Small water plants (brackish-water desalination, wash lines, injection skids) need a high-pressure pump that runs most of the day, driven by an electric motor and belt. Their fitters have hand tools and a small hoist. They want to change valves and seals on the skid. We want a horizontal crank-driven pump with three plungers.

It is a mid-priced industrial machine: price counts, but lost running time counts more. We expect to sell 300 a year.

The maker is a general machine works that buys in its castings and forgings. Its lathe is too short for a shaft that spans this pump and can't swing a large casting. It has no taps for pipe threads of the sizes below.

| Need | Target or limit |
|---|---|
| Delivery | at least 340 L/min at 60 bar |
| Highest working pressure | 75 bar, at reduced speed if need be; the site's relief valve can add 10 % |
| Shaft speed | at most 750 rpm |
| Motor | 55 kW |
| Pulley | steel hub, 45 mm bore, 14 x 9 key, on either side; belt pull to 4.5 kN, any direction |
| Shaft above skid | 275 mm |
| Skid bolts | M16, 320 mm along the plungers, 180 mm across |
| Belt take-up | at least 50 mm, by sliding the pump |
| Pipes, from either side | suction 2-1/2 NPT, discharge 2 NPT |
| Water | fresh or brackish, to 60 °C; suction flooded, to 2 bar |
| Room | 850 mm long, 700 mm along the shaft, 500 mm high |
| Dry mass | at most 200 kg |
| Main bearings | 8000 h rating life at 75 bar |
| Service | valves changed with the pipes left on; plunger seals changed without draining oil |

---

**What 75 bar does to the pump**

The relief valve can let 75 bar rise to about 83, so I size everything for 83 bar. Three plungers 120° apart have at most two on delivery at once.

I choose plungers of 62 mm and a stroke of 65.5 mm. The swept volume is 3 x 30.19 cm² x 6.55 cm = 593 cm³ a turn. At 680 rpm and 94 % filling that is 379 L/min. Each rod carries 8.3 MPa x 3019 mm² = 25.1 kN.

At 69 bar the shaft needs 379 x 69 / 600 / 0.85 = 51 kW. Above 69 bar the pump is geared down to 540 rpm, where it gives about 300 L/min. A 55 kW motor then puts 970 N m into the shaft.

**Choices that shape the layout**

| Choice | Taken | Alternative, and why it loses |
|---|---|---|
| Plungers | 62 mm, mean speed 1.5 m/s | 50 mm needs an 82 mm stroke for 340 L/min at 750 rpm, and rubs its seals at 2.05 m/s; 80 mm loads each rod with 41.7 kN |
| Crankcase | one piece, crank entered from the side | split at shaft height: an oil joint right round, and bearing bores cut across it |
| Crank support | two bearings | a bearing between throws: only 36 mm lies between neighbouring pins' cheeks, and the webs fill it |
| Water head | two manifolds, joined in front of the packings | one block with packings entered from behind: the whole head must come off the case |
| Rods | bearing bronze, running directly on the pins | steel: needs shells and bushes in three rods |

**Crank and bearings**

The crank is forged, with 65 mm pins thrown 32.75 mm. Its webs just pass a 150 mm side bore. The bearings are 130 mm outside, so separate housings fill the difference. Two 60 x 130 x 31 spherical roller bearings carry the shaft. At 83 bar the one beside the pulley sees at most 25.1 x (0.79 + 0.5) + 6 = 38 kN, belt pull included, and 28 kN as the mean that counts for its life. The outer rings slide in their housings, and shims chosen at fitting leave the shaft 0.2 mm of end play; the two of 0.5 mm that are drawn would leave none. A case 20 °C colder than at fitting takes 340 x 20 x 0.0000115 = 0.08 mm of it, and a shaft 20 °C warmer than the case as much again. Each pin runs into flat cheeks through 6 mm fillets, which must be included in the hardening.

Both ends are alike: 45 mm with a 90 mm keyway. The key's hub flank sees 970 N m / 22.5 mm / (76 x 3.5 mm) = 162 MPa, which is why the hub must be steel. A protector covers the idle end.

**Keeping side load off the ceramic**

The rods are 175 mm between centres and swing 10.8°, giving 25.1 x 0.19 = 4.8 kN of side force. A brass crosshead takes it in a 65 mm bore of the case. At mid-stroke 58 mm of its length lies ahead of the rod slot, so the pressure is about 1.3 MPa. The ceramic plunger sees only thrust. Big ends bear 25.1 kN / (65 x 38) = 10 MPa and small ends 25.1 kN / (30 x 34) = 25 MPa.

**Sealing each plunger twice**

Two spring-loaded V-packings hold the pressure. Behind them a chamber open to the suction gallery cools the plunger and takes back leakage, and a low-pressure seal closes it. A felt wick oils the plunger, and a slinger disc throws off drips before they reach the crankcase's oil seal. The case has a drained well there.

**Six equal valves**

Inlet valves lie horizontally and discharge valves stand upright, all in the front manifold. Each is a cartridge of seat, disc, spring and snap-on cage, with a 48 mm throat and 8 mm of lift. The spring presses with about 26 N, so a valve opens at 26 / 1810 mm² = 0.14 bar. Flooded water at 60 °C stands only about 0.8 bar above boiling, and the losses of flow come on top.

Plugs under two 12 mm plates hold the cartridges. The top plate carries 3 x 8.3 MPa x 4301 mm² = 107 kN on eight M16 screws. The inner four each stand between two valves and take about 18 kN, the outer four 9 kN. The plate's own bending between them is still to be calculated.

**Pipe threads the shop can't tap**

The threads are turned in stainless sleeves, brazed into sockets in the manifolds. At a discharge port 83 bar over 67 mm pushes with 29 kN on 21 mm of joint, about 6.6 MPa of shear.

**Pieces and how they are made**

| Pieces | Material | Process, and what it asks |
|---|---|---|
| Crankcase, rear cover, shaft protector | A356 aluminium | sand cast, machined, painted; draft, even walls. The 26 mm rear screw bosses on 10 mm walls need their own feeding |
| Manifolds | super duplex stainless, 1.4469 | sand cast with cores, milled and bored, passivated; bores open to a face |
| Crankshaft | 42CrMo4 | forged; milled round, as it is 610 mm long, then ground |
| Rods, caps | phosphor bronze | cast, doweled, bored as pairs |
| Crossheads; their pins | C360 brass; 42CrMo4 | turned and cross-bored; pins ground |
| Bearing housings, abutment rings; bearing covers | C45; 6061 | turned |
| Stems | 316 | turned |
| Seats, discs, plugs, spacers, sleeves and the other turned pieces in the water | super duplex, 1.4410 | turned; standard O-ring grooves |
| Valve cages | PPS-GF40 | moulded; windows open along the pull |
| Seal retainers and their rings | acetal | turned |
| Valve plates | 316 | cut from plate, drilled |
| Springs | super duplex, 1.4410 | coiled |
| Rails | S235 | channel, slotted, welded, zinc plated |

Bought in: bearings, lip seals, packings, O-rings, ceramic plungers, key, screws, pipe plugs and a 220 kg eye bolt.

**Order of assembly**

1. Weld and plate the rails; bolt the case on.
2. Slide crossheads, stems and rods in from the rear and push them forward.
3. Pass the crank through a side bore; fit housings, rings, bearings, shims and covers.
4. Draw the rods back; fit each one's own cap through the rear opening, then the rear cover.
5. From the front fit oil seals, plungers, wicks and the inlet manifold.
6. Insert packings, springs and spacers; fit the discharge manifold, valves and plates.
7. Fit the key, fill with oil and turn by hand.

**Check against the brief**

| Target | Verdict |
|---|---|
| 340 L/min at 60 bar | met by calculation: 379 L/min, if filling reaches 94 %; to be tested |
| 75 bar, plus 10 % | to be tested. The 8 mm wall between neighbouring 80 mm spacer bores, taken alone, sees 8.3 x 80 / 8 = 83 MPa when both are on delivery; crossing bores also raise the stress. Fatigue there, in brackish water, and at the crank's fillets has to be worked out before release |
| 750 rpm | met: 680 |
| 55 kW | met at 85 % efficiency: 379 x 60 / 600 / 0.85 = 45 kW at 60 bar, and 300 x 75 / 600 / 0.85 = 44 kW at 75 bar. The 51 kW at 69 bar leaves little for a worse efficiency, which must be measured |
| Pulley and belt pull | met on size, both ends. Beside the keyway, 39.5 mm of shaft sees 80 MPa in shear and under 40 in bending. Even trebled by the notch, that bending is 120 MPa, against about 350 that quenched and tempered 42CrMo4 endures; in shear it yields at about 375 |
| Shaft height | met: 125 mm rails plus 150 mm of case make 275 |
| Skid bolts | met: 90 mm slots take the 320 x 180 pattern |
| Take-up | met: 62 mm by sliding the rails on the skid bolts, or as much by sliding the case on the rails |
| Pipes | met: two ports of each size; the unused ones are plugged |
| Water | 2 bar met: the suction sockets' walls see 0.2 x 79 / 13 = 1.2 MPa and yield above 400. 60 °C suits the NBR seals, good to about 100, but filling without cavitation isn't shown: the suction losses at 680 rpm must be worked out; warm brackish water, which 316 and 304 don't meet, to be tested in super duplex |
| Room | met: 763 x 619 x 447 mm |
| Mass | met by calculation: about 173 kg; to be weighed |
| Bearing life | met by calculation: rated at 200 kN and loaded with 28, a bearing lasts (200 / 28)^(10/3) = 700 million turns, or 21,600 h at 83 bar and 540 rpm |
| Service | met: valves come out once their plate is off; packings need only the discharge pipe and manifold off. The low-pressure seals need the suction pipe and manifold off too. The oil stays in either way |
| Price | not costed; castings, forgings and bought parts must first be priced for 300 a year |

**Trade-offs I accept**

- 316 can pit in O-ring grooves in warm brackish water, and 304 springs would pit sooner. So the manifolds and all other stainless parts in the water, springs included, are super duplex, and the low-pressure seals have Hastelloy springs. The pitting index, chromium + 3.3 x molybdenum + 16 x nitrogen, is 25 + 13 + 4 = 42 against about 24 for 316. The castings cost more, and a trial at 60 °C must still show that the grooves stay sound.
- Brazed sleeves add four joints that threads cut in the castings would avoid. Duplex turns brittle unless it cools fast from brazing heat, so joints and castings must be tested in that grade.
- With only two supports the crank tilts in its bearings, by an estimated 10 arc minutes; taper rollers, even crowned, allow about 4. Spherical roller bearings allow about 60, and cost more.
- The low-pressure seal has only 1 mm to spare in its gland.

To the buyer: the trials of the super duplex, in warm brackish water and in its castings and brazed joints, and the open calculations of fatigue, plate bending and suction losses hold up the pump's release.

design.py (build123d, millimetres) builds the pieces and their assembly, and ends with product, the parts list, where each made piece names the folder of its shop programs. Its other words: bodies: what moves as one, the first standing still; joins: how the copies of a body hold; joints: a tree, each at 0 in the pose drawn; holds_by: the pair that keeps a setting, or hand, or load; stops: copies that meet at the end of a range; loops: pins that close a linkage; springs: their two ends; order: each copy with the way it comes from, and how far; show: about six seconds of the product at work; stands: false if it is held, hung or bolted down; mounted: what a wall, door or bench holds; yearly: how many are made in a year; spec: the ratings, loads, sizes and flows of such a product. Part 1 of 3:

FILE: design.py
import math

from build123d import *

# Pump axes: origin on the crankshaft, x forward along the plungers, y along the shaft, z up.

SHAFT_HEIGHT, PITCH, VALVE_PITCH = 275, 88, 95  # the plungers lie under their oilers, closer together than the valves
CYLINDERS, BARRELS = (-PITCH, 0, PITCH), (-VALVE_PITCH, 0, VALVE_PITCH)
STOCK = 3  # on the machined faces of castings
DRAFT = 1.2
PLAY, LEAD = 0.1, 1  # spigots under their bores; chamfer that leads a seal in
CORD, GROOVE_W, GROOVE_DEPTH = 3, 4, 2.4  # O-rings, squeezed 20 %
COARSE = {8: 1.25, 10: 1.5, 12: 1.75, 14: 2, 16: 2}
FINE, RELIEF = 1.5, 3
M10_CLEAR, M16_CLEAR = 11, 17.5

# Crankcase
CASE_REAR, CASE_FRONT, CASE_HIGH, CROWN_R, NOSE_HIGH = -116, 375, 119, 1780, 78
REAR_HALF, WAIST_HALF, NOSE_HALF, STEP_X, CASE_EDGE = 168, 138, 149, 270, 14
BOSS_D, BOSS_FACE, RECESS_D, RECESS_FLOOR = 216, 186, 207, 173
COVER_SQUARE, PAD_X, PAD_SIZE, BOSS_BLEND, RIB_T, EAR_R = 130, -47, (54, 66), 14, 9, 13
FOOT_X, FOOT_Y, FOOT_W, FOOT_Z, ARCH = (-50, 270), 90, 40, -150, 10
FILLER_X, FILLER_Z, FILLER_M, EYE_X, EYE_Z, OILER_X, OILER_Z = 88, 118, 24, 274, 100, 364, 84
CASE_WALL, WINDOW_HALF, WELL_HALF, WELL_HIGH, SIDE_BORE, FILLER_RECESS, FILLER_RELIEF = 10, 144, 133, 65, 150, (30.5, 2), (24.5, 4)
GUIDE_D, GUIDE_REAR, GUIDE_WINDOW, BULKHEAD, OIL_SEAL_D, OIL_SEAL_X = 65, 125, 36, (262, 290), 72, 266
TOP_SEATS = ((FILLER_X, FILLER_Z, 42), (EYE_X, EYE_Z, 26))
REAR_SCREWS = [(s * y, t * z) for y, z in ((72, 115), (155, 60)) for s in (-1, 1) for t in (-1, 1)]
REAR_EARS = REAR_SCREWS[:4]
COVER_SCREWS = [(s * COVER_SQUARE / 2, t * COVER_SQUARE / 2) for s, t in ((-1, 1), (1, -1), (1, 1), (-1, -1))]
FOOT_BOLTS = [(x, s * FOOT_Y) for s in (-1, 1) for x in FOOT_X]

# Rear cover and its fittings
REAR_FLANGE, REAR_DOME, GASKET_T, GASKET_SET = 10, 40, 1.5, 1.25
DOME_SIZE, DOME_WALL, DRAIN_AT, DRAIN_M, DRAIN_SPOT = (280, -85, 100), 9, (0, -98, 20), 14, 26
DIP_AT, DIP_LEAN, DIP_M, DIP_LENGTH, DIP_KNOB, DIP_THREAD = (-PITCH / 2, 90, 25), 65, 16, 140, (24, 16), 13
DIP_STEM, DIP_MARK, DIP_GRIP, DIP_GRIP_Z, DIP_SPOT = 10, 8.5, 8, 4, 25
OIL_LEVELS = (-25, -5)
DIP_MARKS = [round(GASKET_SET - (DIP_AT[1] - level) / math.sin(math.radians(DIP_LEAN))) for level in OIL_LEVELS]
CAP_AF, CAP_H, CAP_WALL, CAP_CROWN = 54, 22, 3, 2
FILLER_HEX, FILLER_BOSS, FILLER_THREAD, VENT_D = (40, 5), (30, 16), 13, 3
FOAM_T, FOAM_SQUEEZE = 10, 2  # the foam is squeezed 30 % between cap and protector

# Bearings, covers and protector; lengths run along the shaft
COVER_D, COVER_T = 204, 9
HOUSING_T, HOUSING_INNER, HOUSING_RING, HOUSING_JACK, HUB_D, HUB_T = 8, 140, 8, 90, 84, 3
BEARING_D, BEARING_OD, BEARING_T, BEARING_Y, SHIM = 60, 130, 31, 139, (105, 0.5)  # 21312 spherical roller bearing
BEARING_SPHERE = 115  # the track in its outer ring, on which the crank can tilt
TRACK_D, SHAFT_SEAL_OD, SHAFT_SEAL_W, SHAFT_SEAL_Y = 55, 72, 8, 188  # DIN 3760; the bearing passes clear over its track
COVER_Y, RING_SEAT = RECESS_FLOOR + HOUSING_T, BEARING_OD + 0.02  # H7: the outer rings slide, so that heat can't jam the shaft
COVER_SPIGOT = COVER_Y - BEARING_Y - BEARING_T - SHIM[1]
PROTECTOR_L, PROTECTOR_T, PROTECTOR_D, PROTECTOR_EAR = 124, 4.5, (110, 102, 79, 62), 12

# Drive
THROW, CRANK_ANGLES, CRANKPIN_D, CRANKPIN_W, CRANK_FILLET = 32.75, (60, 180, 300), 65, 52, 6
COLLAR_D, WEB_D, WEB_BACK, WEB_END, FORGE_STOCK, FORGE_DRAFT = 82, 108, 4, 127, 2.5, 15  # a web's rim lies WEB_BACK behind its ground cheek
SHOULDER_D, JOURNAL_END, TRACK_END, SHAFT_D, SHAFT_END = 78, 170, 203, 45, 305  # both ends alike; the protector covers the idle one
JOURNAL_D, SHOULDER_Y, TRACK_LEAD, RETAINER_RING = BEARING_D + 0.02, 135, 14, 6
KEY_L, KEY_W, KEY_H, KEYWAY_DEPTH, KEY_Y = 90, 14, 9, 5.5, 254  # DIN 6885 key for the pulley
KEYWAY_W = KEY_W - 0.04  # P9
ROD_L, BIG_OD, BIG_W, SMALL_OD, SMALL_W, SHANK_T = 175, 86, 38, 46, 34, 22
ROD_BOLT, ROD_LUG, CAP_LUG, LUG_HALF, LUG_T, ROD_DOWEL, ROD_DOWEL_AT = 43, 30, 43, 54, 26, (4, 12), (49, 8)
STRIP_W, STRIP_T, STRIP_TAB, M10_FLATS, M10_WASHER = 20, 1, (9, 5), 16, (10.5, 20, 2)
RUNNING, WRIST_D, WRIST_L, TIGHT, OIL_HOLE_D = 0.08, 30, 55, 0.03, 5
STEM_PIN_D, STEM_PIN_L, STEM_PIN_WALL, STEM_PIN_CHAMFER, STEM_PIN_SLOT = 6, 40, 1.2, 1.3, 0.72  # ISO 8752 spring pin
CROSSHEAD_REAR, CROSSHEAD_FRONT, POCKET, POCKET_FLOOR, BREATHER = -32, 50, (55, SMALL_W + 1, 8.5), 25, (7, 23)
STEM_D, STEM_L, STEM_SPIGOT, STEM_PIN_X, SLINGER = 35, 96, (25, 20), 13.5, (65, 2)
PLUNGER_D, PLUNGER_L, PLUNGER_BORE, PLUNGER_LEAD, PILOT_L = 62, 174, 24, (25.5, 2), 34
STUD_M, STUD_L, STUD_IN, RETAINER_AF, RETAINER_HEAD, RETAINER_GASKET_T = 14, 147, 20, 32, 12, 1
CRANKPINS = [(THROW * math.cos(math.radians(a)), THROW * math.sin(math.radians(a)), y) for a, y in zip(CRANK_ANGLES, CYLINDERS)]

# Plunger seals
PACKING_D, LOW_SEAL_D, CLEAR_D, VEE, PACKING_T, ADAPTER_T = 77, 74, 64, 3, 6, 5
SPRING_PILOT = (65, 4)  # a lip on the male adapter and one on the spacer keep the packing spring off the plunger
THROAT_D, THROAT_L, COOLER_D = 63, 8, 66  # the bored throat backs the packing; behind it inlet water cools the plunger
RETAINER_BORE, RETAINER_LIP, WICK_D, WICK_TAB = 67, 3, 69, 12
OIL_SEAL_W, SEAL_WASHER_T, WICK_T, WICK_SET, LOW_SEAL_H, LOW_SEAL_X, PACKING_X = 10, 2, 3, 2.5, 10, 380, 412
SPACER_L, PACKING_SPACER_D, INLET_SPACER_D, LOW_SEAL_DEPTH = 24, 80, 60, LOW_SEAL_X + LOW_SEAL_H + 1 - CASE_FRONT
RETAINER_X = OIL_SEAL_X + 2 * SEAL_WASHER_T + OIL_SEAL_W
WICK_X = OILER_X - WICK_SET / 2

# Head; each manifold has its origin on the middle plunger's axis, in the plane of its ports
INLET_X, INLET_Z, JOINT_X, OUTLET_X, OUTLET_Z = 424.5, -102, 475, 528, 92
HEAD_HALF, FLANGE_T, BLOCK_HALF, BLOCK_FACE, BARREL_R = 151, 15, 53, 44, 52
HEAD_TOP, HEAD_FRONT, VALVE_Z, LUG_H = 144, 50, -97, 32
PLATE_L, PLATE_W, PLATE_T, PLATE_CORNER, PLATE_ROW, JACK_Y = 317, 91, 12, 6, 34, 148
PLATE_SCREWS = [(s * PLATE_ROW, k * VALVE_PITCH / 2) for s in (-1, 1) for k in (-3, -1, 1, 3)]
HEAD_SCREWS = [(s * y, t * z) for y, z in ((43, 35), (138, 25)) for s in (-1, 1) for t in (-1, 1)]
SPOT_D, SPOT_DEPTH, PRY, PRY_D, PRY_DEPTH = 27, 2, (148, -47), 18, 4
FLUSH_X, FLUSH_Y, FLUSH_Z, FLUSH_PAD = 417, 98, 68, (24, 26)  # pads that are drilled only on the flushed version
INLET_SCREWS = [(s * y, t * z) for y, z in ((VALVE_PITCH / 2, 59), (130, 53)) for s in (-1, 1) for t in (-1, 1)]
INLET_SINK, DOWEL_D, DOWEL_L = 18, 8, 24
CASE_DOWELS, HEAD_DOWELS = ([(s * 141, s * z) for s in (-1, 1)] for z in (20, 0))
INLET_GALLERY, OUTLET_GALLERY, CHAMBER_D, VALVE_ROOM, COOLER_X, SINK_D, PIPE_PLUG_L = 56, 44, 66, 80, 401, 26, 24
# Ports as (face, outside, socket, pitch diameter at the mouth, pitch, hand-tight length): taper threads to ASME B1.20.1
# The shop has no tap so large and its lathe can't swing a manifold, so each thread is turned in a sleeve and brazed in
INLET_PORT = (165, 92, 79, 70.16, 25.4 / 8, 17.3)  # 2-1/2 NPT
OUTLET_PORT = (169, 81, 67, 58.33, 25.4 / 11.5, 11.1)  # 2 NPT
NPT_TAPER, NPT_HEIGHT, NPT_RUN_OUT = 1 / 16, 0.76, 2  # on the diameter; in pitches; pitches past the sleeve
SLEEVE_FLANGE, SLEEVE_L, SOCKET_DEPTH, PORT_ROUND = 5, 26, 24, 3

# Valves; heights from the shoulder that the seat lies on
VALVE_D, VALVE_DEPTH, SEAT_BORE, SEAT_H, SEAT_BODY, SEAT_SPIGOT = 74, 86, 48, 14, 10, 62
DISC_D, DISC_T, DISC_BOSS, LIFT, SPRING_GUIDE = 55, 8, 4, 8, 20
CAGE_D, CAGE_ROOF, ROOF_T, CAGE_WASHER, PLUG_H, PLUG_RECESS = 69, 44, 3.5, (67, 3), 20, (37, 13)
CAGE_BORE, CAGE_BOSS, CAGE_SLIT, BARB_D, BARB_W, BARB_Z = SEAT_SPIGOT + 0.3, 9, 3, SEAT_SPIGOT - 1, 14, SEAT_BODY + 1.2
SNAP_GROOVE, SEAT_HOOK, PRY_GROOVE, PLUG_RIM = (BARB_D - 0.5, 2), (54, 3), (69, 3), 1.5
CAGE_STOP = SEAT_H + DISC_T + DISC_BOSS + LIFT
OUTER_SPRING_Z, PACKING_SPRING_X = CAGE_ROOF + ROOF_T + CAGE_WASHER[1], PACKING_X + 3 * PACKING_T + ADAPTER_T
# Springs as (wire, outside, active coils, free length, fitted length)
VALVE_SPRING = (2, 26, 3, 29, CAGE_ROOF - SEAT_H - DISC_T)
OUTER_SPRING = (5, 36, 2.5, 36, VALVE_DEPTH - PLUG_H + PLUG_RECESS[1] - OUTER_SPRING_Z)
PACKING_SPRING = (4.5, 75, 2, 54, JOINT_X - SPACER_L / 2 + 2 * PLAY - PACKING_SPRING_X)

# Rails
RAIL_X, RAIL_L, RAIL_H, RAIL_W, RAIL_GAP = 114, 450, 125, 65, 92
RAIL_WEB, RAIL_T = 8, 5.5  # a 130 x 65 x 8 channel with both flanges faced
SLOT_X, SLOT_L, SLOT_W = 154, 90, 18
CROSS_X, CROSS_Z, CROSS_A, CROSS_T = 156, 70, 75, 5
SIDE_PLATE_L, SIDE_PLATE_T, END_PLATE_H, END_PLATE_T, SQUARE_WASHER = 150, 6, 143, 6, (34, 6)

UP, DOWN = (Align.CENTER, Align.CENTER, Align.MIN), (Align.CENTER, Align.CENTER, Align.MAX)


def facing(at, way):
    return Plane(at, z_dir=way).location


def forward(x, y=0, z=0):
    return Pos(x, y, z) * Rot(0, 90, 0)


def sideways(side, y, x=0, z=0):
    return Pos(x, side * y, z) * Rot(-90 * side, 0, 0)


def turned(*profile):
    """A body of revolution about z, from (diameter, z) corners."""
    with BuildPart() as body:
        with BuildSketch(Plane.XZ):
            Polygon(*[(d / 2, z) for d, z in profile], align=None)
        revolve(axis=Axis.Z)
    return body.part


def make_ring(inside, outside, thick):
    with BuildPart() as ring:
        with BuildSketch():
            Circle(outside / 2)
            Circle(inside / 2, mode=Mode.SUBTRACT)
        extrude(amount=thick)
    return ring.part


def cut_seat(d, depth):
    """A bore with a lead-in, down from the current places."""
    add(turned((0, 0), (d + 2 * LEAD, 0), (d, -LEAD), (d, -depth), (0, -depth)), mode=Mode.SUBTRACT)


def cut_groove(bore, z):
    """An O-ring groove, centred on z, in a spigot for that bore."""
    with Locations((0, 0, z - GROOVE_W / 2)):
        add(make_ring(bore - 2 * GROOVE_DEPTH, bore + 1, GROOVE_W), mode=Mode.SUBTRACT)


def holes(points, way, d, depth, pitch=0, ream=False):
    """A set of like holes; with a pitch they are tapped to that depth and drilled two pitches deeper."""
    return dict(points=points, way=way, d=d, depth=depth, pitch=pitch, ream=ream)


def dowel_holes(x, places, way):
    return holes([(x, y, z) for y, z in places], (way, 0, 0), DOWEL_D, DOWEL_L / 2 + 1, ream=True)


def cut_holes(*sets):
    for h in sets:
        with Locations(*[facing(p, h["way"]) for p in h["points"]]):
            Cylinder(h["d"] / 2, h["depth"], align=UP, mode=Mode.SUBTRACT)
            if h["pitch"]:
                Cylinder((h["d"] - h["pitch"]) / 2, h["depth"] + 2 * h["pitch"], align=UP, mode=Mode.SUBTRACT)


def keep_between(x=(-999, 999), y=(-999, 999), z=(-999, 999)):
    """Machines a casting back to these faces."""
    with Locations((sum(x) / 2, sum(y) / 2, sum(z) / 2)):
        Box(x[1] - x[0], y[1] - y[0], z[1] - z[0], mode=Mode.INTERSECT)


def sharp(sketch, hollow=True):
    """The sharp inside, or outside, corners of a sketch."""
    face = sketch.face()
    share = {v: sum(face.is_inside(Vector(v) + Vector(0.05, 0).rotate(Axis.Z, a)) for a in range(3, 360, 10)) for v in sketch.vertices()}
    return [v for v, n in share.items() if (n > 19 if hollow else n < 17)]


# Crankcase

def case_crown(wall):
    """All that lies under the top of the case, less a wall: a barrel behind the shaft and a dome ahead of it."""
    with BuildPart() as crown:
        with BuildSketch(Plane.XZ):
            with Locations((0, CASE_HIGH - CROWN_R)):
                Circle(CROWN_R - wall)
                Rectangle(200, 2 * (CROWN_R - wall), align=(Align.MAX, Align.CENTER))
            with Locations((CASE_REAR - 40, -20)):
                Rectangle(600, 200, align=(Align.MIN, Align.MIN), mode=Mode.INTERSECT)
        revolve(axis=Axis((0, 0, CASE_HIGH - CROWN_R), (1, 0, 0)), revolution_arc=-7)
    return crown.part


def case_casting():
    """The outside of the crankcase as cast, parted at shaft height."""
    with BuildPart() as quarter:
        with BuildSketch() as plan:
            Polygon((CASE_REAR - 30, -5), (CASE_FRONT + 15, -5), (CASE_FRONT + 15, NOSE_HALF), (STEP_X + 8, NOSE_HALF), (STEP_X - 8, WAIST_HALF),
                    (20, WAIST_HALF), (-80, REAR_HALF), (CASE_REAR - 30, REAR_HALF), align=None)
            fillet(plan.vertices().filter_by_position(Axis.X, -90, 30), 120)
            fillet(plan.vertices().filter_by_position(Axis.X, STEP_X - 9, STEP_X + 9), CASE_EDGE + 3)
        extrude(amount=CASE_HIGH + 5, taper=DRAFT)
        add(case_crown(0), mode=Mode.INTERSECT)
        fillet([e for e in quarter.edges() if all(v.Z > 50 and v.Y > 100 for v in e.vertices())], CASE_EDGE)
        with Locations(sideways(1, BOSS_FACE + STOCK)):  # bearing boss
            Cone(BOSS_D / 2 + 5, BOSS_D / 2, 90, align=DOWN)
        keep_between(y=(0, 999), z=(0, 999))
        boss = quarter.faces().filter_by(GeomType.CONE).sort_by(SortBy.AREA)[-1]
        fillet([e for e in boss.edges() if (e @ 0.5).Z > 1 and (e @ 0.5).Y < BOSS_FACE], BOSS_BLEND)
        with BuildSketch(Plane.YZ.offset(BOSS_D / 2 - 10)) as rib:
            Polygon((WAIST_HALF - 5, 0), (NOSE_HALF - 1, 0), (NOSE_HALF - 1.2, RIB_T / 2), (WAIST_HALF - 5, RIB_T / 2 + 3), align=None)
            fillet(rib.vertices().sort_by(Axis.X)[-2], 3)
        extrude(amount=STEP_X + 30 - BOSS_D / 2)
        fillet([e for e in quarter.edges(Select.NEW) if (e @ 0.5).Z > 0.1], 3)
        with Locations(forward(CASE_REAR - 30, *REAR_SCREWS[3])):  # boss of a rear cover screw
            with BuildSketch(Plane.XZ, mode=Mode.PRIVATE) as nose:
                with BuildLine():
                    Polyline((0, 96), (0, 0), (EAR_R, 0), (EAR_R, 60))
                    TangentArc((EAR_R, 60), (3, 96), tangent=(0, 1))
                    Line((3, 96), (0, 96))
                make_face()
            add(Solid.revolve(nose.sketch.face(), 360, Axis.Z))
        keep_between(x=(CASE_REAR - STOCK, CASE_FRONT + STOCK))
        mirror(about=Plane.XZ)
        mirror(about=Plane.XY)
    with BuildPart() as case:
        add(quarter.part)
        with BuildSketch(Plane.XY.offset(CASE_HIGH - 1)):  # pad for the rating plate
            with Locations((PAD_X, 0)):
                RectangleRounded(*PAD_SIZE, 3)
        extrude(amount=3.5, taper=10)
        for x, top, d in TOP_SEATS:
            with Locations((x, 0, top + 2)):
                Cone(d / 2 + 7, d / 2, 12, align=DOWN)
        with BuildSketch(Plane.XY.offset(OILER_Z - 9)):  # pads of the wick oilers
            with Locations(*[(OILER_X - 19, y) for y in CYLINDERS]):
                SlotCenterToCenter(38, 21)
        extrude(amount=9, taper=10)
        with BuildSketch(Plane.XY.offset(FOOT_Z - STOCK)):
            with Locations(*[(sum(FOOT_X) / 2, s * FOOT_Y) for s in (-1, 1)]):
                RectangleRounded(FOOT_X[1] - FOOT_X[0] + FOOT_W, FOOT_W, 3)
        extrude(amount=75, taper=-DRAFT)
        with BuildSketch(Plane.XZ) as arch:
            with Locations((sum(FOOT_X) / 2, FOOT_Z + ARCH)):
                Trapezoid(FOOT_X[1] - FOOT_X[0] - FOOT_W, 20, 84, align=(Align.CENTER, Align.MAX))
            fillet(arch.vertices().group_by(Axis.Y)[-1], 5)
        extrude(amount=WAIST_HALF, both=True, mode=Mode.SUBTRACT)
    return case.part


def case_room():
    """What the core leaves: crank room, crosshead guides, side bores and the drip well in the nose"""
    inner, back = WAIST_HALF - CASE_WALL, CASE_REAR - 10
    with BuildPart() as room:
        with BuildSketch() as plan:
            Polygon((back, 0), (BULKHEAD[0], 0), (BULKHEAD[0], inner), (-5, inner), (-85, WINDOW_HALF), (back, WINDOW_HALF), align=None)
            fillet(plan.vertices().filter_by_position(Axis.X, -90, 0), 40)
        extrude(amount=CASE_HIGH)
        add(case_crown(CASE_WALL), mode=Mode.INTERSECT)
        fillet([e for e in room.edges() if all(v.Z > 50 and v.Y > 100 for v in e.vertices())], CASE_WALL)
        fillet([e for e in room.faces().sort_by(Axis.X)[-1].edges() if min((e @ 0.5).Y, (e @ 0.5).Z) > 1], 5)
        mirror(about=Plane.XZ)
        mirror(about=Plane.XY)
        with BuildSketch(Plane.YZ.offset(GUIDE_REAR)) as guides:
            Rectangle(2 * WAIST_HALF, 44)
            with Locations(*[(y, 0) for y in CYLINDERS]):
                Circle(GUIDE_D / 2 + CASE_WALL)
            fillet(sharp(guides), 6)
        extrude(amount=BULKHEAD[1] - GUIDE_REAR, mode=Mode.SUBTRACT)
        with BuildSketch():  # slots that clear the rods, and windows that let the oil out ahead of each crosshead
            with Locations(*[(GUIDE_REAR, y) for y in CYLINDERS]):
                RectangleRounded(76, SHANK_T + 5, 5)
            with Locations(*[(BULKHEAD[0] - GUIDE_WINDOW / 2, y) for y in CYLINDERS]):
                RectangleRounded(GUIDE_WINDOW, GUIDE_WINDOW, 5)
        extrude(amount=GUIDE_D, both=True)
        with Locations(*[forward(back, y, z) for y, z in REAR_EARS]):
            Cylinder(EAR_R, 48, align=UP, mode=Mode.SUBTRACT)
        with BuildSketch(Plane.YZ.offset(BULKHEAD[1])) as well:
            RectangleRounded(2 * WELL_HALF, 2 * WELL_HIGH, 10)
            with Locations(*INLET_SCREWS):
                Circle(17, mode=Mode.SUBTRACT)
            fillet(sharp(well, False), 4)
        extrude(amount=CASE_FRONT + 10 - BULKHEAD[1])
        fillet(room.faces().filter_by(Plane.YZ).filter_by_position(Axis.X, BULKHEAD[1] - 1, BULKHEAD[1] + 1).edges(), 2)
        with Locations(*[forward(GUIDE_REAR, y) for y in CYLINDERS]):
            Cylinder(GUIDE_D / 2 - 2.5, BULKHEAD[1] - GUIDE_REAR, align=UP)
        for d, start in ((SIDE_BORE, inner - 5), (RECESS_D, RECESS_FLOOR + STOCK)):
            with Locations(*[sideways(s, start) for s in (-1, 1)]):
                Cylinder(d / 2 - STOCK, BOSS_FACE + 10 - start, align=UP)
    return room.part


REAR_HOLES = holes([(CASE_REAR, y, z) for y, z in REAR_SCREWS], (1, 0, 0), 10, 20, COARSE[10])
NOSE_HOLES = (holes([(CASE_FRONT, y, z) for y, z in INLET_SCREWS], (-1, 0, 0), 16, 32, COARSE[16]),
              dowel_holes(CASE_FRONT, CASE_DOWELS, -1))

SIDE_HOLES = {s: holes([(x, s * RECESS_FLOOR, z) for x, z in COVER_SCREWS], (0, -s, 0), 10, 22, COARSE[10]) for s in (-1, 1)}
TOP_HOLES = (holes([(FILLER_X, 0, FILLER_Z)], (0, 0, -1), FILLER_M, 20, FINE), holes([(EYE_X, 0, EYE_Z)], (0, 0, -1), 12, 25, COARSE[12]),
             holes([(OILER_X, y, OILER_Z) for y in CYLINDERS], (0, 0, -1), 6, 22))
UNDER_HOLES = (holes([(x, y, FOOT_Z) for x, y in FOOT_BOLTS], (0, 0, 1), 16, 29, COARSE[16]),
               holes([(CASE_FRONT - 45, y, -CASE_HIGH + 25) for y in CYLINDERS], (0, 0, 1), 12, 32))  # drains of the drip well

def make_crankcase():
    with BuildPart() as case:
        add(case_casting())
        add(case_room(), mode=Mode.SUBTRACT)
        keep_between((CASE_REAR, CASE_FRONT), (-BOSS_FACE, BOSS_FACE), (FOOT_Z, 999))
        with Locations(*[sideways(s, RECESS_FLOOR) for s in (-1, 1)]):
            Cylinder(RECESS_D / 2, 20, align=UP, mode=Mode.SUBTRACT)
            cut_seat(SIDE_BORE, RECESS_FLOOR - WAIST_HALF + CASE_WALL + 2)
        with Locations(*[forward(BULKHEAD[1], y) for y in CYLINDERS]):
            cut_seat(OIL_SEAL_D, BULKHEAD[1] - OIL_SEAL_X)
            Cylinder(GUIDE_D / 2, BULKHEAD[1] - GUIDE_REAR, align=DOWN, mode=Mode.SUBTRACT)
        for x, top, d in TOP_SEATS:
            with Locations((x, 0, top)):
                Cylinder(d / 2 + 2, 5, align=UP, mode=Mode.SUBTRACT)
        with Locations((FILLER_X, 0, FILLER_Z)):
            for d, depth in (FILLER_RECESS, FILLER_RELIEF):
                Cylinder(d / 2, depth, align=DOWN, mode=Mode.SUBTRACT)
        cut_holes(REAR_HOLES, *NOSE_HOLES, *SIDE_HOLES.values(), *TOP_HOLES, *UNDER_HOLES)
    return case.part


def rear_outline(wall=0):
    """The rear face of the case with its ears; with a wall, the window in it."""
    with BuildSketch() as outline:
        Rectangle(2 * WINDOW_HALF if wall else 2 * REAR_HALF - 1, 3 * CASE_HIGH)
        for s in (-1, 1):
            with Locations((0, s * (CASE_HIGH - CROWN_R))):
                Circle(CROWN_R - wall, mode=Mode.INTERSECT)
        fillet(sharp(outline, False), wall or CASE_EDGE)
        with Locations(*REAR_EARS):
            Circle(EAR_R, mode=Mode.SUBTRACT if wall else Mode.ADD)
        fillet(sharp(outline, not wall), 6)
    return outline.sketch


def make_rear_gasket():
    with BuildPart() as gasket:
        with BuildSketch():
            add(rear_outline())
            add(rear_outline(CASE_WALL), mode=Mode.SUBTRACT)
            with Locations(*REAR_SCREWS):
                Circle(M10_CLEAR / 2, mode=Mode.SUBTRACT)
        extrude(amount=GASKET_T)
    return gasket.part


DIP_SEAT = Pos(DIP_AT) * Rot(-DIP_LEAN, 0, 0)
DIP_HOLE = holes([DIP_AT], tuple(-Plane(DIP_SEAT).z_dir), DIP_M, 20, FINE)
DRAIN_HOLE = holes([DRAIN_AT], (0, 0, -1), DRAIN_M, DRAIN_AT[2] + 3, FINE)
REAR_COVER_HOLES = holes([(x, y, REAR_FLANGE) for x, y in REAR_SCREWS], (0, 0, -1), M10_CLEAR, REAR_FLANGE + 1)


def rear_dome(wall, start):
    """The cover's dome less a wall; its upper side leans to seat the dipstick"""
    width, low, high = DOME_SIZE
    slope = 1 / math.tan(math.radians(DIP_LEAN))
    with BuildPart() as dome:
        for z in (start, REAR_DOME - wall):
            rise = z - REAR_FLANGE
            with BuildSketch(Plane.XY.offset(z)):
                with Locations((0, low + wall + rise / 10)):
                    RectangleRounded(width - 2 * wall - rise / 5, high - low - 2.3 * wall - rise * (slope + 0.1), 20 - wall, align=(Align.CENTER, Align.MIN))
        loft()
        fillet(dome.faces().sort_by(Axis.Z)[-1].edges(), 6)
    return dome.part


def rear_cover_casting():
    with BuildPart() as cover:
        with BuildSketch(Plane.XY.offset(-STOCK)):
            add(rear_outline())
        extrude(amount=REAR_FLANGE + STOCK, taper=DRAFT)
        add(rear_dome(0, REAR_FLANGE))
        fillet(cover.faces().filter_by(Plane.XY).sort_by(Axis.Z)[1].inner_wires()[0].edges(), 3)
        with BuildSketch(Plane.XY.offset(REAR_FLANGE)):  # boss of the drain plug
            with Locations((DRAIN_AT[0], DRAIN_AT[1] + 7)):
                SlotCenterToCenter(14, DRAIN_SPOT + 2, rotation=90)
        extrude(amount=DRAIN_AT[2] - REAR_FLANGE + 2, taper=8)
    return cover.part


def make_rear_cover():
    with BuildPart() as cover:
        add(rear_cover_casting())
        add(rear_dome(DOME_WALL, -STOCK), mode=Mode.SUBTRACT)
        keep_between(z=(0, 999))
        for place, d in ((DIP_SEAT, DIP_SPOT), (Pos(DRAIN_AT), DRAIN_SPOT)):
            with Locations(place):
                Cylinder(d / 2, 25, align=UP, mode=Mode.SUBTRACT)
        cut_holes(REAR_COVER_HOLES, DRAIN_HOLE, DIP_HOLE)
    return cover.part


def make_dipstick():
    with BuildPart() as stick:
        add(turned((0, -DIP_LENGTH), (DIP_STEM - 2, -DIP_LENGTH), (DIP_STEM, 1 - DIP_LENGTH), (DIP_STEM, -DIP_THREAD - 3),
                   (DIP_M - 2.4, -DIP_THREAD), (DIP_M, 1.2 - DIP_THREAD),
                   (DIP_M, -RELIEF), (DIP_M - 2.4, -RELIEF), (DIP_M - 2.4, 0), (DIP_KNOB[0], 0), (DIP_KNOB[0], DIP_KNOB[1] - 2),
                   (DIP_KNOB[0] - 4, DIP_KNOB[1]), (0, DIP_KNOB[1])))
        with Locations(*[(0, 0, z - 1) for z in DIP_MARKS]):
            add(make_ring(DIP_MARK, DIP_M, 2), mode=Mode.SUBTRACT)
        with Locations(*[(0, s * (DIP_GRIP / 2 + 10), DIP_GRIP_Z) for s in (-1, 1)]):
            Box(30, 20, 20, align=UP, mode=Mode.SUBTRACT)
    return stick.part


def make_dipstick_gasket():
    return make_ring(DIP_M + 0.2, DIP_KNOB[0], GASKET_T)


def make_filler_cap():
    (flats, flange), (d, h) = FILLER_HEX, FILLER_BOSS
    with BuildPart() as cap:
        with BuildSketch():
            RegularPolygon(flats / 2, 6, major_radius=False)
            Circle(VENT_D / 2, mode=Mode.SUBTRACT)
        extrude(amount=flange)
        add(turned((VENT_D, -FILLER_THREAD), (FILLER_M - 2.4, -FILLER_THREAD), (FILLER_M, 1.2 - FILLER_THREAD), (FILLER_M, 0), (d, 0), (d, h), (VENT_D, h)))
    return cap.part


def make_protector_gasket():
    with BuildPart() as foam:  # open-cell: it holds the protector on, and the vent breathes through it
        with BuildSketch():
            RegularPolygon(CAP_AF / 2 - CAP_WALL + FOAM_SQUEEZE, 6, major_radius=False)
            Circle(FILLER_BOSS[0] / 2 - FOAM_SQUEEZE, mode=Mode.SUBTRACT)
        extrude(amount=FOAM_T)
    return foam.part


def make_cap_protector():
    with BuildPart() as cup:
        with BuildSketch() as hexagon:
            RegularPolygon(CAP_AF / 2, 6, major_radius=False)
            fillet(hexagon.vertices(), 1.5)
        extrude(amount=CAP_H + CAP_CROWN, taper=1)
        add(turned((0, 0), (64, 0), (64, CAP_H - 1), (CAP_AF - 14, CAP_H + CAP_CROWN), (0, CAP_H + CAP_CROWN)), mode=Mode.INTERSECT)
        with BuildSketch() as socket:
            RegularPolygon(CAP_AF / 2 - CAP_WALL, 6, major_radius=False)
            fillet(socket.vertices(), 1.5)
        extrude(amount=CAP_H - CAP_WALL, taper=1, mode=Mode.SUBTRACT)
        with Locations((0, 0, CAP_H - CAP_WALL)):
            Cone(CAP_AF / 2 - CAP_WALL - 0.5, CAP_AF / 2 - 10, CAP_CROWN, align=UP, mode=Mode.SUBTRACT)
    return cup.part


# Bearing supports; z runs outward along the shaft

def flange_holes(top, count=4):
    return holes([(x, y, top) for x, y in COVER_SCREWS[:count]], (0, 0, -1), M10_CLEAR, top + 1)


HOUSING_JACKS = holes([(s * HOUSING_JACK, 0, HOUSING_T) for s in (-1, 1)], (0, 0, -1), 8, HOUSING_T + 3, COARSE[8])  # to draw it out


def make_bearing_housing():
    spigot, end = SIDE_BORE - PLAY, HOUSING_INNER - RECESS_FLOOR
    with BuildPart() as housing:
        add(turned((RING_SEAT, end), (spigot - 2, end), (spigot, end + 1), (spigot, 0), (COVER_D, 0), (COVER_D, HOUSING_T),
                   (BEARING_OD + 2 * LEAD, HOUSING_T), (RING_SEAT, HOUSING_T - LEAD)))
        cut_groove(SIDE_BORE, -HOUSING_RING)
        cut_holes(flange_holes(HOUSING_T), HOUSING_JACKS)
    return housing.part


def make_bearing_cover():
    spigot, seal, top = BEARING_OD - PLAY, SHAFT_SEAL_Y - COVER_Y, COVER_T + HUB_T
    with BuildPart() as cover:
        add(turned((SHIM[0] + 1, -COVER_SPIGOT), (spigot - 1, -COVER_SPIGOT), (spigot, 0.5 - COVER_SPIGOT), (spigot, 0), (COVER_D, 0),
                   (COVER_D, COVER_T - 1.5), (COVER_D - 3, COVER_T),
                   (HUB_D, COVER_T), (HUB_D - 2, top), (TRACK_D + 5, top), (TRACK_D + 5, seal), (SHAFT_SEAL_OD, seal),
                   (SHAFT_SEAL_OD, seal - SHAFT_SEAL_W - 0.5),
                   (SHAFT_SEAL_OD + 1, seal - SHAFT_SEAL_W - 2), (SHIM[0] + 1, seal - SHAFT_SEAL_W - 2)))
        cut_groove(BEARING_OD, -COVER_SPIGOT / 2)
        cut_holes(flange_holes(COVER_T))
    return cover.part


def protector_casting(stock=0):
    flange, skirt, root, tip = PROTECTOR_D
    with BuildPart() as guard:
        with BuildSketch(Plane.XY.offset(-stock)):
            Circle(flange / 2)
            with Locations(*COVER_SCREWS[:2]):
                Circle(PROTECTOR_EAR)
            reach = math.hypot(*COVER_SCREWS[0])
            spread = math.degrees(math.acos((flange / 2 - PROTECTOR_EAR) / reach))
            for a in (135, 315):
                ear, rays = Vector(reach, 0).rotate(Axis.Z, a), [Vector(1, 0).rotate(Axis.Z, a + s * spread) for s in (-1, 1)]
                Polygon(rays[0] * flange / 2, ear + rays[0] * PROTECTOR_EAR, ear + rays[1] * PROTECTOR_EAR, rays[1] * flange / 2, align=None)
        extrude(amount=PROTECTOR_T + stock, taper=DRAFT)
        add(turned((0, PROTECTOR_T), (skirt, PROTECTOR_T), (root, 18), (tip, PROTECTOR_L), (0, PROTECTOR_L)))
        fillet(guard.edges().sort_by(Axis.Z)[-1], 4)
    return guard.part


def protector_room():
    root, tip = PROTECTOR_D[2:]
    with BuildPart() as room:
        add(turned((0, -4), (HUB_D + 5, -4), (HUB_D + 3, PROTECTOR_T), (root - 9, 15), (tip - 9, PROTECTOR_L - PROTECTOR_T), (0, PROTECTOR_L - PROTECTOR_T)))
        fillet(room.edges().sort_by(Axis.Z)[-1], 3)
    return room.part


def make_shaft_protector():
    with BuildPart() as guard:
        add(protector_casting())
        add(protector_room(), mode=Mode.SUBTRACT)
        cut_holes(flange_holes(PROTECTOR_T, 2))
    return guard.part


# Drive

def crank_sections():
    """The forging as circles (x, y, z, diameter) along the shaft: ends, pins, and webs that run out from each pin's fillet without a step"""
    pin, cheek = CRANKPIN_D + 2 * FORGE_STOCK, CRANKPIN_W / 2
    journal, track, seat = (d + 2 * FORGE_STOCK for d in (JOURNAL_D, TRACK_D, SHAFT_D))
    end = [(SHOULDER_Y - 2, SHOULDER_D), (SHOULDER_Y + FORGE_STOCK, SHOULDER_D), (SHOULDER_Y + 12, journal), (JOURNAL_END, journal),
           (TRACK_END - TRACK_LEAD, track), (TRACK_END + 5, seat), (SHAFT_END + 2 * FORGE_STOCK, seat)]
    throw = [(cheek - 10, pin), (cheek - FORGE_STOCK, COLLAR_D)]
    rounds = [(x, y, z + s * at, d) for s in (-1, 1) for (x, y, z), steps in (((0, 0, 0), end), *[(p, throw) for p in CRANKPINS]) for at, d in steps]
    webs = [(x / 2, y / 2, z + s * (cheek + WEB_BACK), WEB_D) for x, y, z in CRANKPINS for s in (-1, 1)]
    webs += [(x / 2, y / 2, math.copysign(WEB_END, z), WEB_D) for x, y, z in CRANKPINS if z]
    return sorted(rounds + webs, key=lambda r: r[2])


def crank_forging():
    with BuildPart() as forging:
        for x, y, z, d in crank_sections():
            with BuildSketch(Plane((x, y, z))):
                with BuildLine():  # drafted flanks meet at the parting
                    ridge, flank = d / 2 / math.cos(math.radians(FORGE_DRAFT)), Vector(d / 2, 0).rotate(Axis.Z, FORGE_DRAFT)
                    for s in (-1, 1):
                        Polyline((s * flank.X, -s * flank.Y), (s * ridge, 0), flank * s)
                        ThreePointArc(flank * s, (0, s * d / 2), (-s * flank.X, s * flank.Y))
                make_face()
        loft(ruled=True)
    return forging.part


# Bearing seat, seal track and pulley seat, as (diameter, z)
SHAFT_STEPS = [(JOURNAL_D, JOURNAL_END), (TRACK_D, JOURNAL_END + 7), (TRACK_D, TRACK_END - TRACK_LEAD), (SHAFT_D, TRACK_END),
               (SHAFT_D, SHAFT_END - 1.5), (SHAFT_D - 3, SHAFT_END)]


def make_crankshaft():
    with BuildPart() as crank:
        add(crank_forging())
        keep_between(z=(-SHOULDER_Y, SHOULDER_Y))
        with Locations(Rot(0, 0, 0), Rot(180, 0, 0)):
            add(turned((0, SHOULDER_Y), (JOURNAL_D, SHOULDER_Y), *SHAFT_STEPS, (0, SHAFT_END)))
        fillet([face.inner_wires()[0].edge() for face in crank.faces().filter_by(Plane.XY) if face.inner_wires()], CRANK_FILLET)
        with BuildPart(mode=Mode.PRIVATE) as throw:
            add(make_ring(CRANKPIN_D - RUNNING, 2 * WEB_D, CRANKPIN_W))
            fillet(throw.edges().filter_by(GeomType.CIRCLE).group_by(SortBy.RADIUS)[0], CRANK_FILLET)
        with Locations(*[(x, y, z - CRANKPIN_W / 2) for x, y, z in CRANKPINS]):
            add(throw.part, mode=Mode.SUBTRACT)
        with BuildSketch(Plane.YZ.offset(SHAFT_D / 2 - KEYWAY_DEPTH)):
            with Locations(*[(0, s * KEY_Y) for s in (-1, 1)]):
                SlotOverall(KEY_L, KEYWAY_W, rotation=90)
        extrude(amount=KEY_H, mode=Mode.SUBTRACT)
        fillet(crank.faces().filter_by(Plane.YZ).group_by(SortBy.AREA)[-1].edges(), 0.5)
    return crank.part


def make_abutment_ring():
    """Backs a bearing and spans the journal's fillet, which is larger than the bearing's corner"""
    thick, bore = BEARING_Y - SHOULDER_Y, BEARING_D + 1.5
    return turned((BEARING_D + 2 * CRANK_FILLET + 0.5, 0), (SHOULDER_D, 0), (SHOULDER_D, thick), (bore, thick), (bore, thick - 0.5))


def big_end_casting(lug, shank):
    """Half a big end, on the +x side of its joint; with the shank it is the rod, without it the cap"""
    with BuildPart() as half:
        with BuildSketch():
            RectangleRounded(2 * lug + 5 * (not shank), 2 * LUG_HALF, 3)
        extrude(amount=LUG_T / 2, taper=2)
        if shank:
            with BuildSketch() as plan:
                Polygon((lug - 5, -30), (52, -16), (ROD_L, -13), (ROD_L, 13), (52, 16), (lug - 5, 30), align=None)
                fillet(sharp(plan), 30)
            extrude(amount=SHANK_T / 2, taper=2)
            with BuildSketch(Plane.XY.offset(SHANK_T / 2 - 5)):
                with Locations((ROD_L / 2 + 12, 0)):
                    SlotOverall(ROD_L - 88, 10)
            extrude(amount=5, taper=-15, mode=Mode.SUBTRACT)
            fillet(half.edges().filter_by_position(Axis.Z, SHANK_T / 2 - 5.1, SHANK_T / 2 - 4.9).filter_by(Plane.XY), 3)
        for x, d, w, draft in ((0, BIG_OD, BIG_W, 1), (ROD_L, SMALL_OD, SMALL_W, 2.5))[:1 + shank]:
            with Locations((x, 0)):
                Cone(d / 2, d / 2 - draft, w / 2 + 1.5, align=UP)
            fillet([e for e in half.edges(Select.NEW) if (e @ 0.5).Z > 0.1], 2)
        Cone(CRANKPIN_D / 2 - 3, CRANKPIN_D / 2 - 2, BIG_W / 2 + 1.5, align=UP, mode=Mode.SUBTRACT)
        with BuildSketch(Plane.XZ):
            Polygon((-2, 0), (-1.2, BIG_W), (-BIG_OD, BIG_W), (-BIG_OD, 0), align=None)
        extrude(amount=BIG_OD, both=True, mode=Mode.SUBTRACT)
        mirror(about=Plane.XY)
    return half.part


ROD_HOLES = holes([(0, s * ROD_BOLT, 0) for s in (-1, 1)], (1, 0, 0), 10, ROD_LUG + 4, COARSE[10])
OIL_HOLE = holes([(ROD_L, -SMALL_OD / 2, 0)], (0, 1, 0), OIL_HOLE_D, SMALL_OD / 2)
CAP_OIL_HOLE = holes([(CAP_LUG, 0, 0)], (-1, 0, 0), OIL_HOLE_D, BIG_OD / 4 + 2)
CAP_HOLES = holes([(0, s * ROD_BOLT, 0) for s in (-1, 1)], (1, 0, 0), 10.5, CAP_LUG + 4)
ROD_DOWELS = [(0, s * ROD_DOWEL_AT[0], ROD_DOWEL_AT[1]) for s in (-1, 1)]  # both to one side, so that the cap fits only as it was bored
ROD_DOWEL_HOLES = holes(ROD_DOWELS, (1, 0, 0), ROD_DOWEL[0], ROD_DOWEL[1] / 2 + 1, ream=True)


def make_connecting_rod():
    """Rod and cap are doweled, bolted and bored together, and stay a pair."""
    with BuildPart() as rod:
        add(big_end_casting(ROD_LUG, True))
        keep_between(x=(0, 999), z=(-BIG_W / 2, BIG_W / 2))
        with Locations(*[(ROD_L, 0, s * (SMALL_W / 2 + 5)) for s in (-1, 1)]):
            Cylinder(SMALL_OD, 10, mode=Mode.SUBTRACT)
        Cylinder(CRANKPIN_D / 2, BIG_W, mode=Mode.SUBTRACT)
        with Locations((ROD_L, 0)):
            Cylinder((WRIST_D + RUNNING) / 2, BIG_W, mode=Mode.SUBTRACT)
        cut_holes(ROD_HOLES, ROD_DOWEL_HOLES, OIL_HOLE)
    return rod.part


def make_rod_cap():
    with BuildPart() as cap:
        add(big_end_casting(CAP_LUG, False))
        keep_between(x=(0, CAP_LUG), z=(-BIG_W / 2, BIG_W / 2))
        Cylinder(CRANKPIN_D / 2, BIG_W, mode=Mode.SUBTRACT)
        cut_holes(CAP_HOLES, ROD_DOWEL_HOLES, CAP_OIL_HOLE)
    return cap.part


def make_locking_strip(bent=True):
    """Lies under both rod screws; once they are tight, a tab is knocked up against each head"""
    (width, tab), end, r, angle = STRIP_TAB, ROD_BOLT + M10_FLATS / 2, STRIP_T / 2, 95
    with BuildPart() as strip:
        with BuildSketch():
            RectangleRounded(STRIP_W, 2 * end, 3)
            Circle(OIL_HOLE_D, mode=Mode.SUBTRACT)
            with Locations(*[(0, s * ROD_BOLT) for s in (-1, 1)]):
                Circle(M10_WASHER[0] / 2, mode=Mode.SUBTRACT)
        extrude(amount=STRIP_T)
        with BuildSketch(Plane.XZ.offset(-end)) as root:
            Rectangle(width, STRIP_T, align=(Align.CENTER, Align.MIN))
        if bent:
            hinge = Axis((0, end, STRIP_T + r), (1, 0, 0))
            revolve(axis=hinge, revolution_arc=angle)
            extrude(root.sketch.rotate(hinge, angle), amount=-tab)
        else:
            extrude(amount=-tab - math.radians(angle) * (r + STRIP_T / 2))
        mirror(about=Plane.XZ)
    return strip.part


WRIST_HOLE = holes([(0, GUIDE_D / 2, 0)], (0, -1, 0), WRIST_D, GUIDE_D + 1)
BREATHERS = holes([(s * BREATHER[1], 0, CROSSHEAD_FRONT) for s in (-1, 1)], (0, 0, -1), BREATHER[0], CROSSHEAD_FRONT - POCKET_FLOOR + 1)
# The stem's pin lies tangent in a groove round the spigot, so the stem is pressed in at any angle
STEM_PIN_HOLE = holes([(STEM_PIN_X, GUIDE_D / 2, CROSSHEAD_FRONT - STEM_SPIGOT[1] / 2)], (0, -1, 0), STEM_PIN_D, GUIDE_D + 1)

def make_crosshead():
    d, rear, front = GUIDE_D - RUNNING, CROSSHEAD_REAR, CROSSHEAD_FRONT
    with BuildPart() as head:
        add(turned((0, rear), (d - 2, rear), (d, rear + 1), (d, front - 1), (d - 2, front), (0, front)))
        with Locations((0, 0, front)):
            cut_seat(STEM_SPIGOT[0], STEM_SPIGOT[1] + 1)
        with BuildSketch(Plane.XY.offset(rear)):
            RectangleRounded(*POCKET)
        extrude(amount=POCKET_FLOOR - rear, mode=Mode.SUBTRACT)
        cut_holes(WRIST_HOLE, BREATHERS, STEM_PIN_HOLE)
    return head.part


def make_pin(d, length):
    with BuildPart() as pin:
        Cylinder(d / 2, length, align=UP)
        chamfer(pin.edges().filter_by(GeomType.CIRCLE), min(d / 8, 1))
    return pin.part


def make_crosshead_pin():
    return make_pin(WRIST_D + TIGHT, WRIST_L)


STEM_HOLE = holes([(0, 0, STEM_L + PILOT_L)], (0, 0, -1), STUD_M, STUD_IN + 4, COARSE[STUD_M])
RETAINER_HOLE = holes([(0, 0, -PILOT_L)], (0, 0, 1), STUD_M, STUD_IN + 6, COARSE[STUD_M])


def make_plunger_stem():
    spigot, pilot, tip = STEM_SPIGOT[0] + 2 * TIGHT, PLUNGER_BORE - PLAY, STEM_L + PILOT_L
    with BuildPart() as stem:
        add(turned((0, -STEM_SPIGOT[1]), (spigot - 1, -STEM_SPIGOT[1]), (spigot, 1.5 - STEM_SPIGOT[1]), (spigot, 0), (STEM_D, 0),
                   (STEM_D, STEM_L - 2), (STEM_D - 1.5, STEM_L),
                   (pilot, STEM_L), (pilot, tip - 1), (pilot - 2, tip), (0, tip)))
        with Locations((0, 0, -STEM_SPIGOT[1] / 2)):
            Torus(STEM_PIN_X, STEM_PIN_D / 2, mode=Mode.SUBTRACT)
        cut_holes(STEM_HOLE)
    return stem.part


def make_slinger():
    return make_ring(PLUNGER_BORE + 0.5, *SLINGER)


def make_retainer_gasket():
    return make_ring(PLUNGER_BORE + 0.5, RETAINER_AF + 4, RETAINER_GASKET_T)


def make_plunger_retainer():
    pilot = PLUNGER_BORE - PLAY
    with BuildPart() as nut:
        with BuildSketch(Plane.XY.offset(-PILOT_L)):
            RegularPolygon(RETAINER_AF / 2, 6, major_radius=False)
        extrude(amount=PILOT_L + RETAINER_HEAD)
        add(turned((0, -PILOT_L), (pilot - 2, -PILOT_L), (pilot, 1 - PILOT_L), (pilot, 0), (RETAINER_AF + 4, 0), (RETAINER_AF + 4, RETAINER_HEAD - 1.5),
                   (RETAINER_AF - 1, RETAINER_HEAD), (0, RETAINER_HEAD)), mode=Mode.INTERSECT)
        cut_groove(PLUNGER_BORE, -RETAINER_RING)  # without a back-up ring
        cut_holes(RETAINER_HOLE)
    return nut.part


# Plunger seals

def make_seal_washer():
    return make_ring(GUIDE_D - 15, OIL_SEAL_D - 0.5, SEAL_WASHER_T)


RETAINER_DRAINS = [holes([(OIL_SEAL_D / 2 * c, OIL_SEAL_D / 2 * s, 45)], (-c, -s, 0), 20, 12) for c, s in ((1, 0), (0, 1), (-1, 0), (0, -1))]


def make_seal_retainer():
    with BuildPart() as tube:
        add(make_ring(CLEAR_D, OIL_SEAL_D - 2 * PLAY, WICK_X - RETAINER_X))
        Cylinder(RETAINER_BORE / 2, WICK_X - RETAINER_X - RETAINER_LIP, align=UP, mode=Mode.SUBTRACT)
        cut_holes(*RETAINER_DRAINS)
    return tube.part


def make_retainer_ring():
    with BuildPart() as ring:  # its rim bears on the seal retainer, round the wick
        add(make_ring(CLEAR_D, LOW_SEAL_D - 2 * PLAY, LOW_SEAL_X - WICK_X))
        chamfer(ring.edges().group_by(Axis.Z)[-1].sort_by(SortBy.RADIUS)[-1], LEAD)
        with BuildSketch():
            Circle(WICK_D / 2)
            Rectangle(LOW_SEAL_D, WICK_TAB + 2, align=(Align.MAX, Align.CENTER))
        extrude(amount=WICK_SET, mode=Mode.SUBTRACT)
    return ring.part


def make_wick():
    with BuildPart() as wick:  # its tab stands under the oiler hole
        with BuildSketch():
            Circle(WICK_D / 2)
            Rectangle(WELL_HIGH - 1, WICK_TAB, align=(Align.MAX, Align.CENTER))
            Circle(PLUNGER_D / 2, mode=Mode.SUBTRACT)
        extrude(amount=WICK_T)
    return wick.part


def make_male_adapter():
    inside, outside = PLUNGER_D + 0.6, PACKING_D - 2 * PLAY
    middle, (pilot, lip) = (PLUNGER_D + PACKING_D) / 2, SPRING_PILOT
    return turned((inside, 0), (middle - 1, 0.5 - VEE), (middle + 1, 0.5 - VEE), (outside, 0), (outside, ADAPTER_T), (pilot, ADAPTER_T),
                  (pilot, ADAPTER_T + lip), (inside, ADAPTER_T + lip))


def make_spacer(bore, inside):
    """Bridges the joint of the manifolds, with an O-ring in each"""
    d, half = bore - PLAY, SPACER_L / 2 - PLAY
    with BuildPart() as spacer:
        add(turned((inside, -half), (d - 1, -half), (d, 0.5 - half), (d, half - 0.5), (d - 1, half), (inside, half)))
        for s in (-1, 1):
            cut_groove(bore, s * SPACER_L / 4)
    return spacer.part


def make_packing_spacer():
    with BuildPart() as spacer:
        add(make_spacer(PACKING_SPACER_D, THROAT_D))
        with Locations((0, 0, PLAY - SPACER_L / 2 - SPRING_PILOT[1])):
            add(make_ring(THROAT_D, *SPRING_PILOT))
    return spacer.part


def make_inlet_spacer():
    return make_spacer(INLET_SPACER_D, SEAT_BORE)


# Head

INLET_REAR, INLET_FRONT, OUTLET_REAR = CASE_FRONT - INLET_X, JOINT_X - INLET_X, JOINT_X - OUTLET_X
SPACER_SEATS = ((CYLINDERS, 0, PACKING_SPACER_D), (BARRELS, VALVE_Z, INLET_SPACER_D))
THROAT_X, PACKING_DEPTH = PACKING_X - THROAT_L - INLET_X, JOINT_X - SPACER_L / 2 - PACKING_X


def drafted(outline, reach, start=0):
    """A section across the plungers, drawn forward or back with draft."""
    side = math.copysign(1, reach)
    with BuildPart() as prism:
        extrude(outline.sketch, amount=abs(reach))
        draft(prism.faces() - prism.faces().filter_by(Plane.XY), Plane.XY, DRAFT)
    return Plane((start, 0, 0), x_dir=(0, side, 0), z_dir=(side, 0, 0)) * prism.part


def inlet_casting():
    lug, ridge, neck = 17.5, PACKING_SPACER_D / 2 + 8, INLET_REAR + FLANGE_T
    side, face = INLET_SCREWS[-1][0] + lug, INLET_PORT[0] - SLEEVE_FLANGE + STOCK
    with BuildSketch() as section:
        Polygon((0, VALVE_Z), (side - 6, VALVE_Z), (side, -66), (side, -40), (HEAD_HALF, -35), (HEAD_HALF, 35), (side, 40),
                (side, ridge), (0, ridge), align=None)
        with Locations(*[(y, z) for y, z in INLET_SCREWS if min(y, z) > 0]):
            Circle(lug)
            Rectangle(2 * lug, 12, align=(Align.CENTER, Align.MAX))
        mirror(about=Plane.YZ)
        fillet(sharp(section), 5)
        fillet(sharp(section, False), 5)
    with BuildSketch() as flange:
        RectangleRounded(2 * HEAD_HALF + 2, 2 * NOSE_HIGH + 2, CASE_EDGE + 4)
    with BuildPart() as body:
        add(drafted(flange, -FLANGE_T - STOCK, neck))
        fillet(body.faces().sort_by(Axis.X)[-1].edges(), 1.5)
        for reach in (neck, INLET_FRONT + STOCK):
            add(drafted(section, reach))
        with BuildSketch(Plane.XY.offset(FLUSH_Z)):
            with Locations(*[(FLUSH_X - INLET_X, s * FLUSH_Y) for s in (-1, 1)]):
                RectangleRounded(*FLUSH_PAD, 4)
        extrude(amount=ridge - FLUSH_Z - 2, taper=-3)
        with Locations(*[forward(0, y, VALVE_Z) for y in BARRELS]):
            Cone(44.5, 43, INLET_FRONT + STOCK, align=UP)
        with BuildPart(mode=Mode.PRIVATE) as tube:
            add(turned((0, -face), (INLET_PORT[1], -face), (INLET_PORT[1], -120), (82, -105), (82, 105),
                       (INLET_PORT[1], 120), (INLET_PORT[1], face), (0, face)))
            fillet(tube.edges().filter_by(GeomType.CIRCLE).filter_by_position(Axis.Z, -121, 121), 12)
        with Locations(sideways(1, 0, z=INLET_Z)):
            add(tube.part)
    return body.part


def inlet_room():
    """The gallery, which feeds the three spacers and cools the plungers between their seals"""
    cored, shoulder = THROAT_D - 2 * STOCK, THROAT_X + THROAT_L + STOCK
    with BuildPart() as room:
        with Locations(sideways(1, 0, z=INLET_Z)):
            Cylinder(INLET_GALLERY / 2, 2 * INLET_PORT[0] + 10)
        with Locations(*[forward(0, y, VALVE_Z) for y in BARRELS]):
            Cylinder(SEAT_BORE / 2, INLET_FRONT + 10, align=UP)
        with Locations(*[forward(0, y) for y in CYLINDERS]):
            add(turned((0, INLET_REAR - 10), (COOLER_D, INLET_REAR - 10), (COOLER_D, THROAT_X - STOCK), (cored, THROAT_X), (cored, shoulder),
                       (COOLER_D, shoulder + STOCK), (COOLER_D, INLET_FRONT + 10), (0, INLET_FRONT + 10)))
        with BuildSketch():
            with Locations(*[(COOLER_X - INLET_X, y) for y in CYLINDERS]):
                SlotOverall(26, 10, rotation=90)
        extrude(amount=INLET_Z)
        with BuildSketch(Plane.XZ):  # joins the chambers at their tops: the gallery's pulse drives water round the plungers and sweeps out the air
            with Locations((COOLER_X - INLET_X, COOLER_D / 2 + 1)):
                RectangleRounded(10, 16, 4, align=(Align.CENTER, Align.MAX))
        extrude(amount=PITCH + 5, both=True)
    return room.part


INLET_HOLES = holes([(INLET_FRONT, y, z) for y, z in INLET_SCREWS], (-1, 0, 0), M16_CLEAR, INLET_FRONT - INLET_REAR + 1)
INLET_FRONT_HOLES = (holes([(INLET_FRONT, y, z) for y, z in HEAD_SCREWS], (-1, 0, 0), 16, 29, COARSE[16]),
                     dowel_holes(INLET_FRONT, HEAD_DOWELS, -1))
INLET_DOWELS, OUTLET_DOWELS = dowel_holes(INLET_REAR, CASE_DOWELS, 1), dowel_holes(OUTLET_REAR, HEAD_DOWELS, 1)
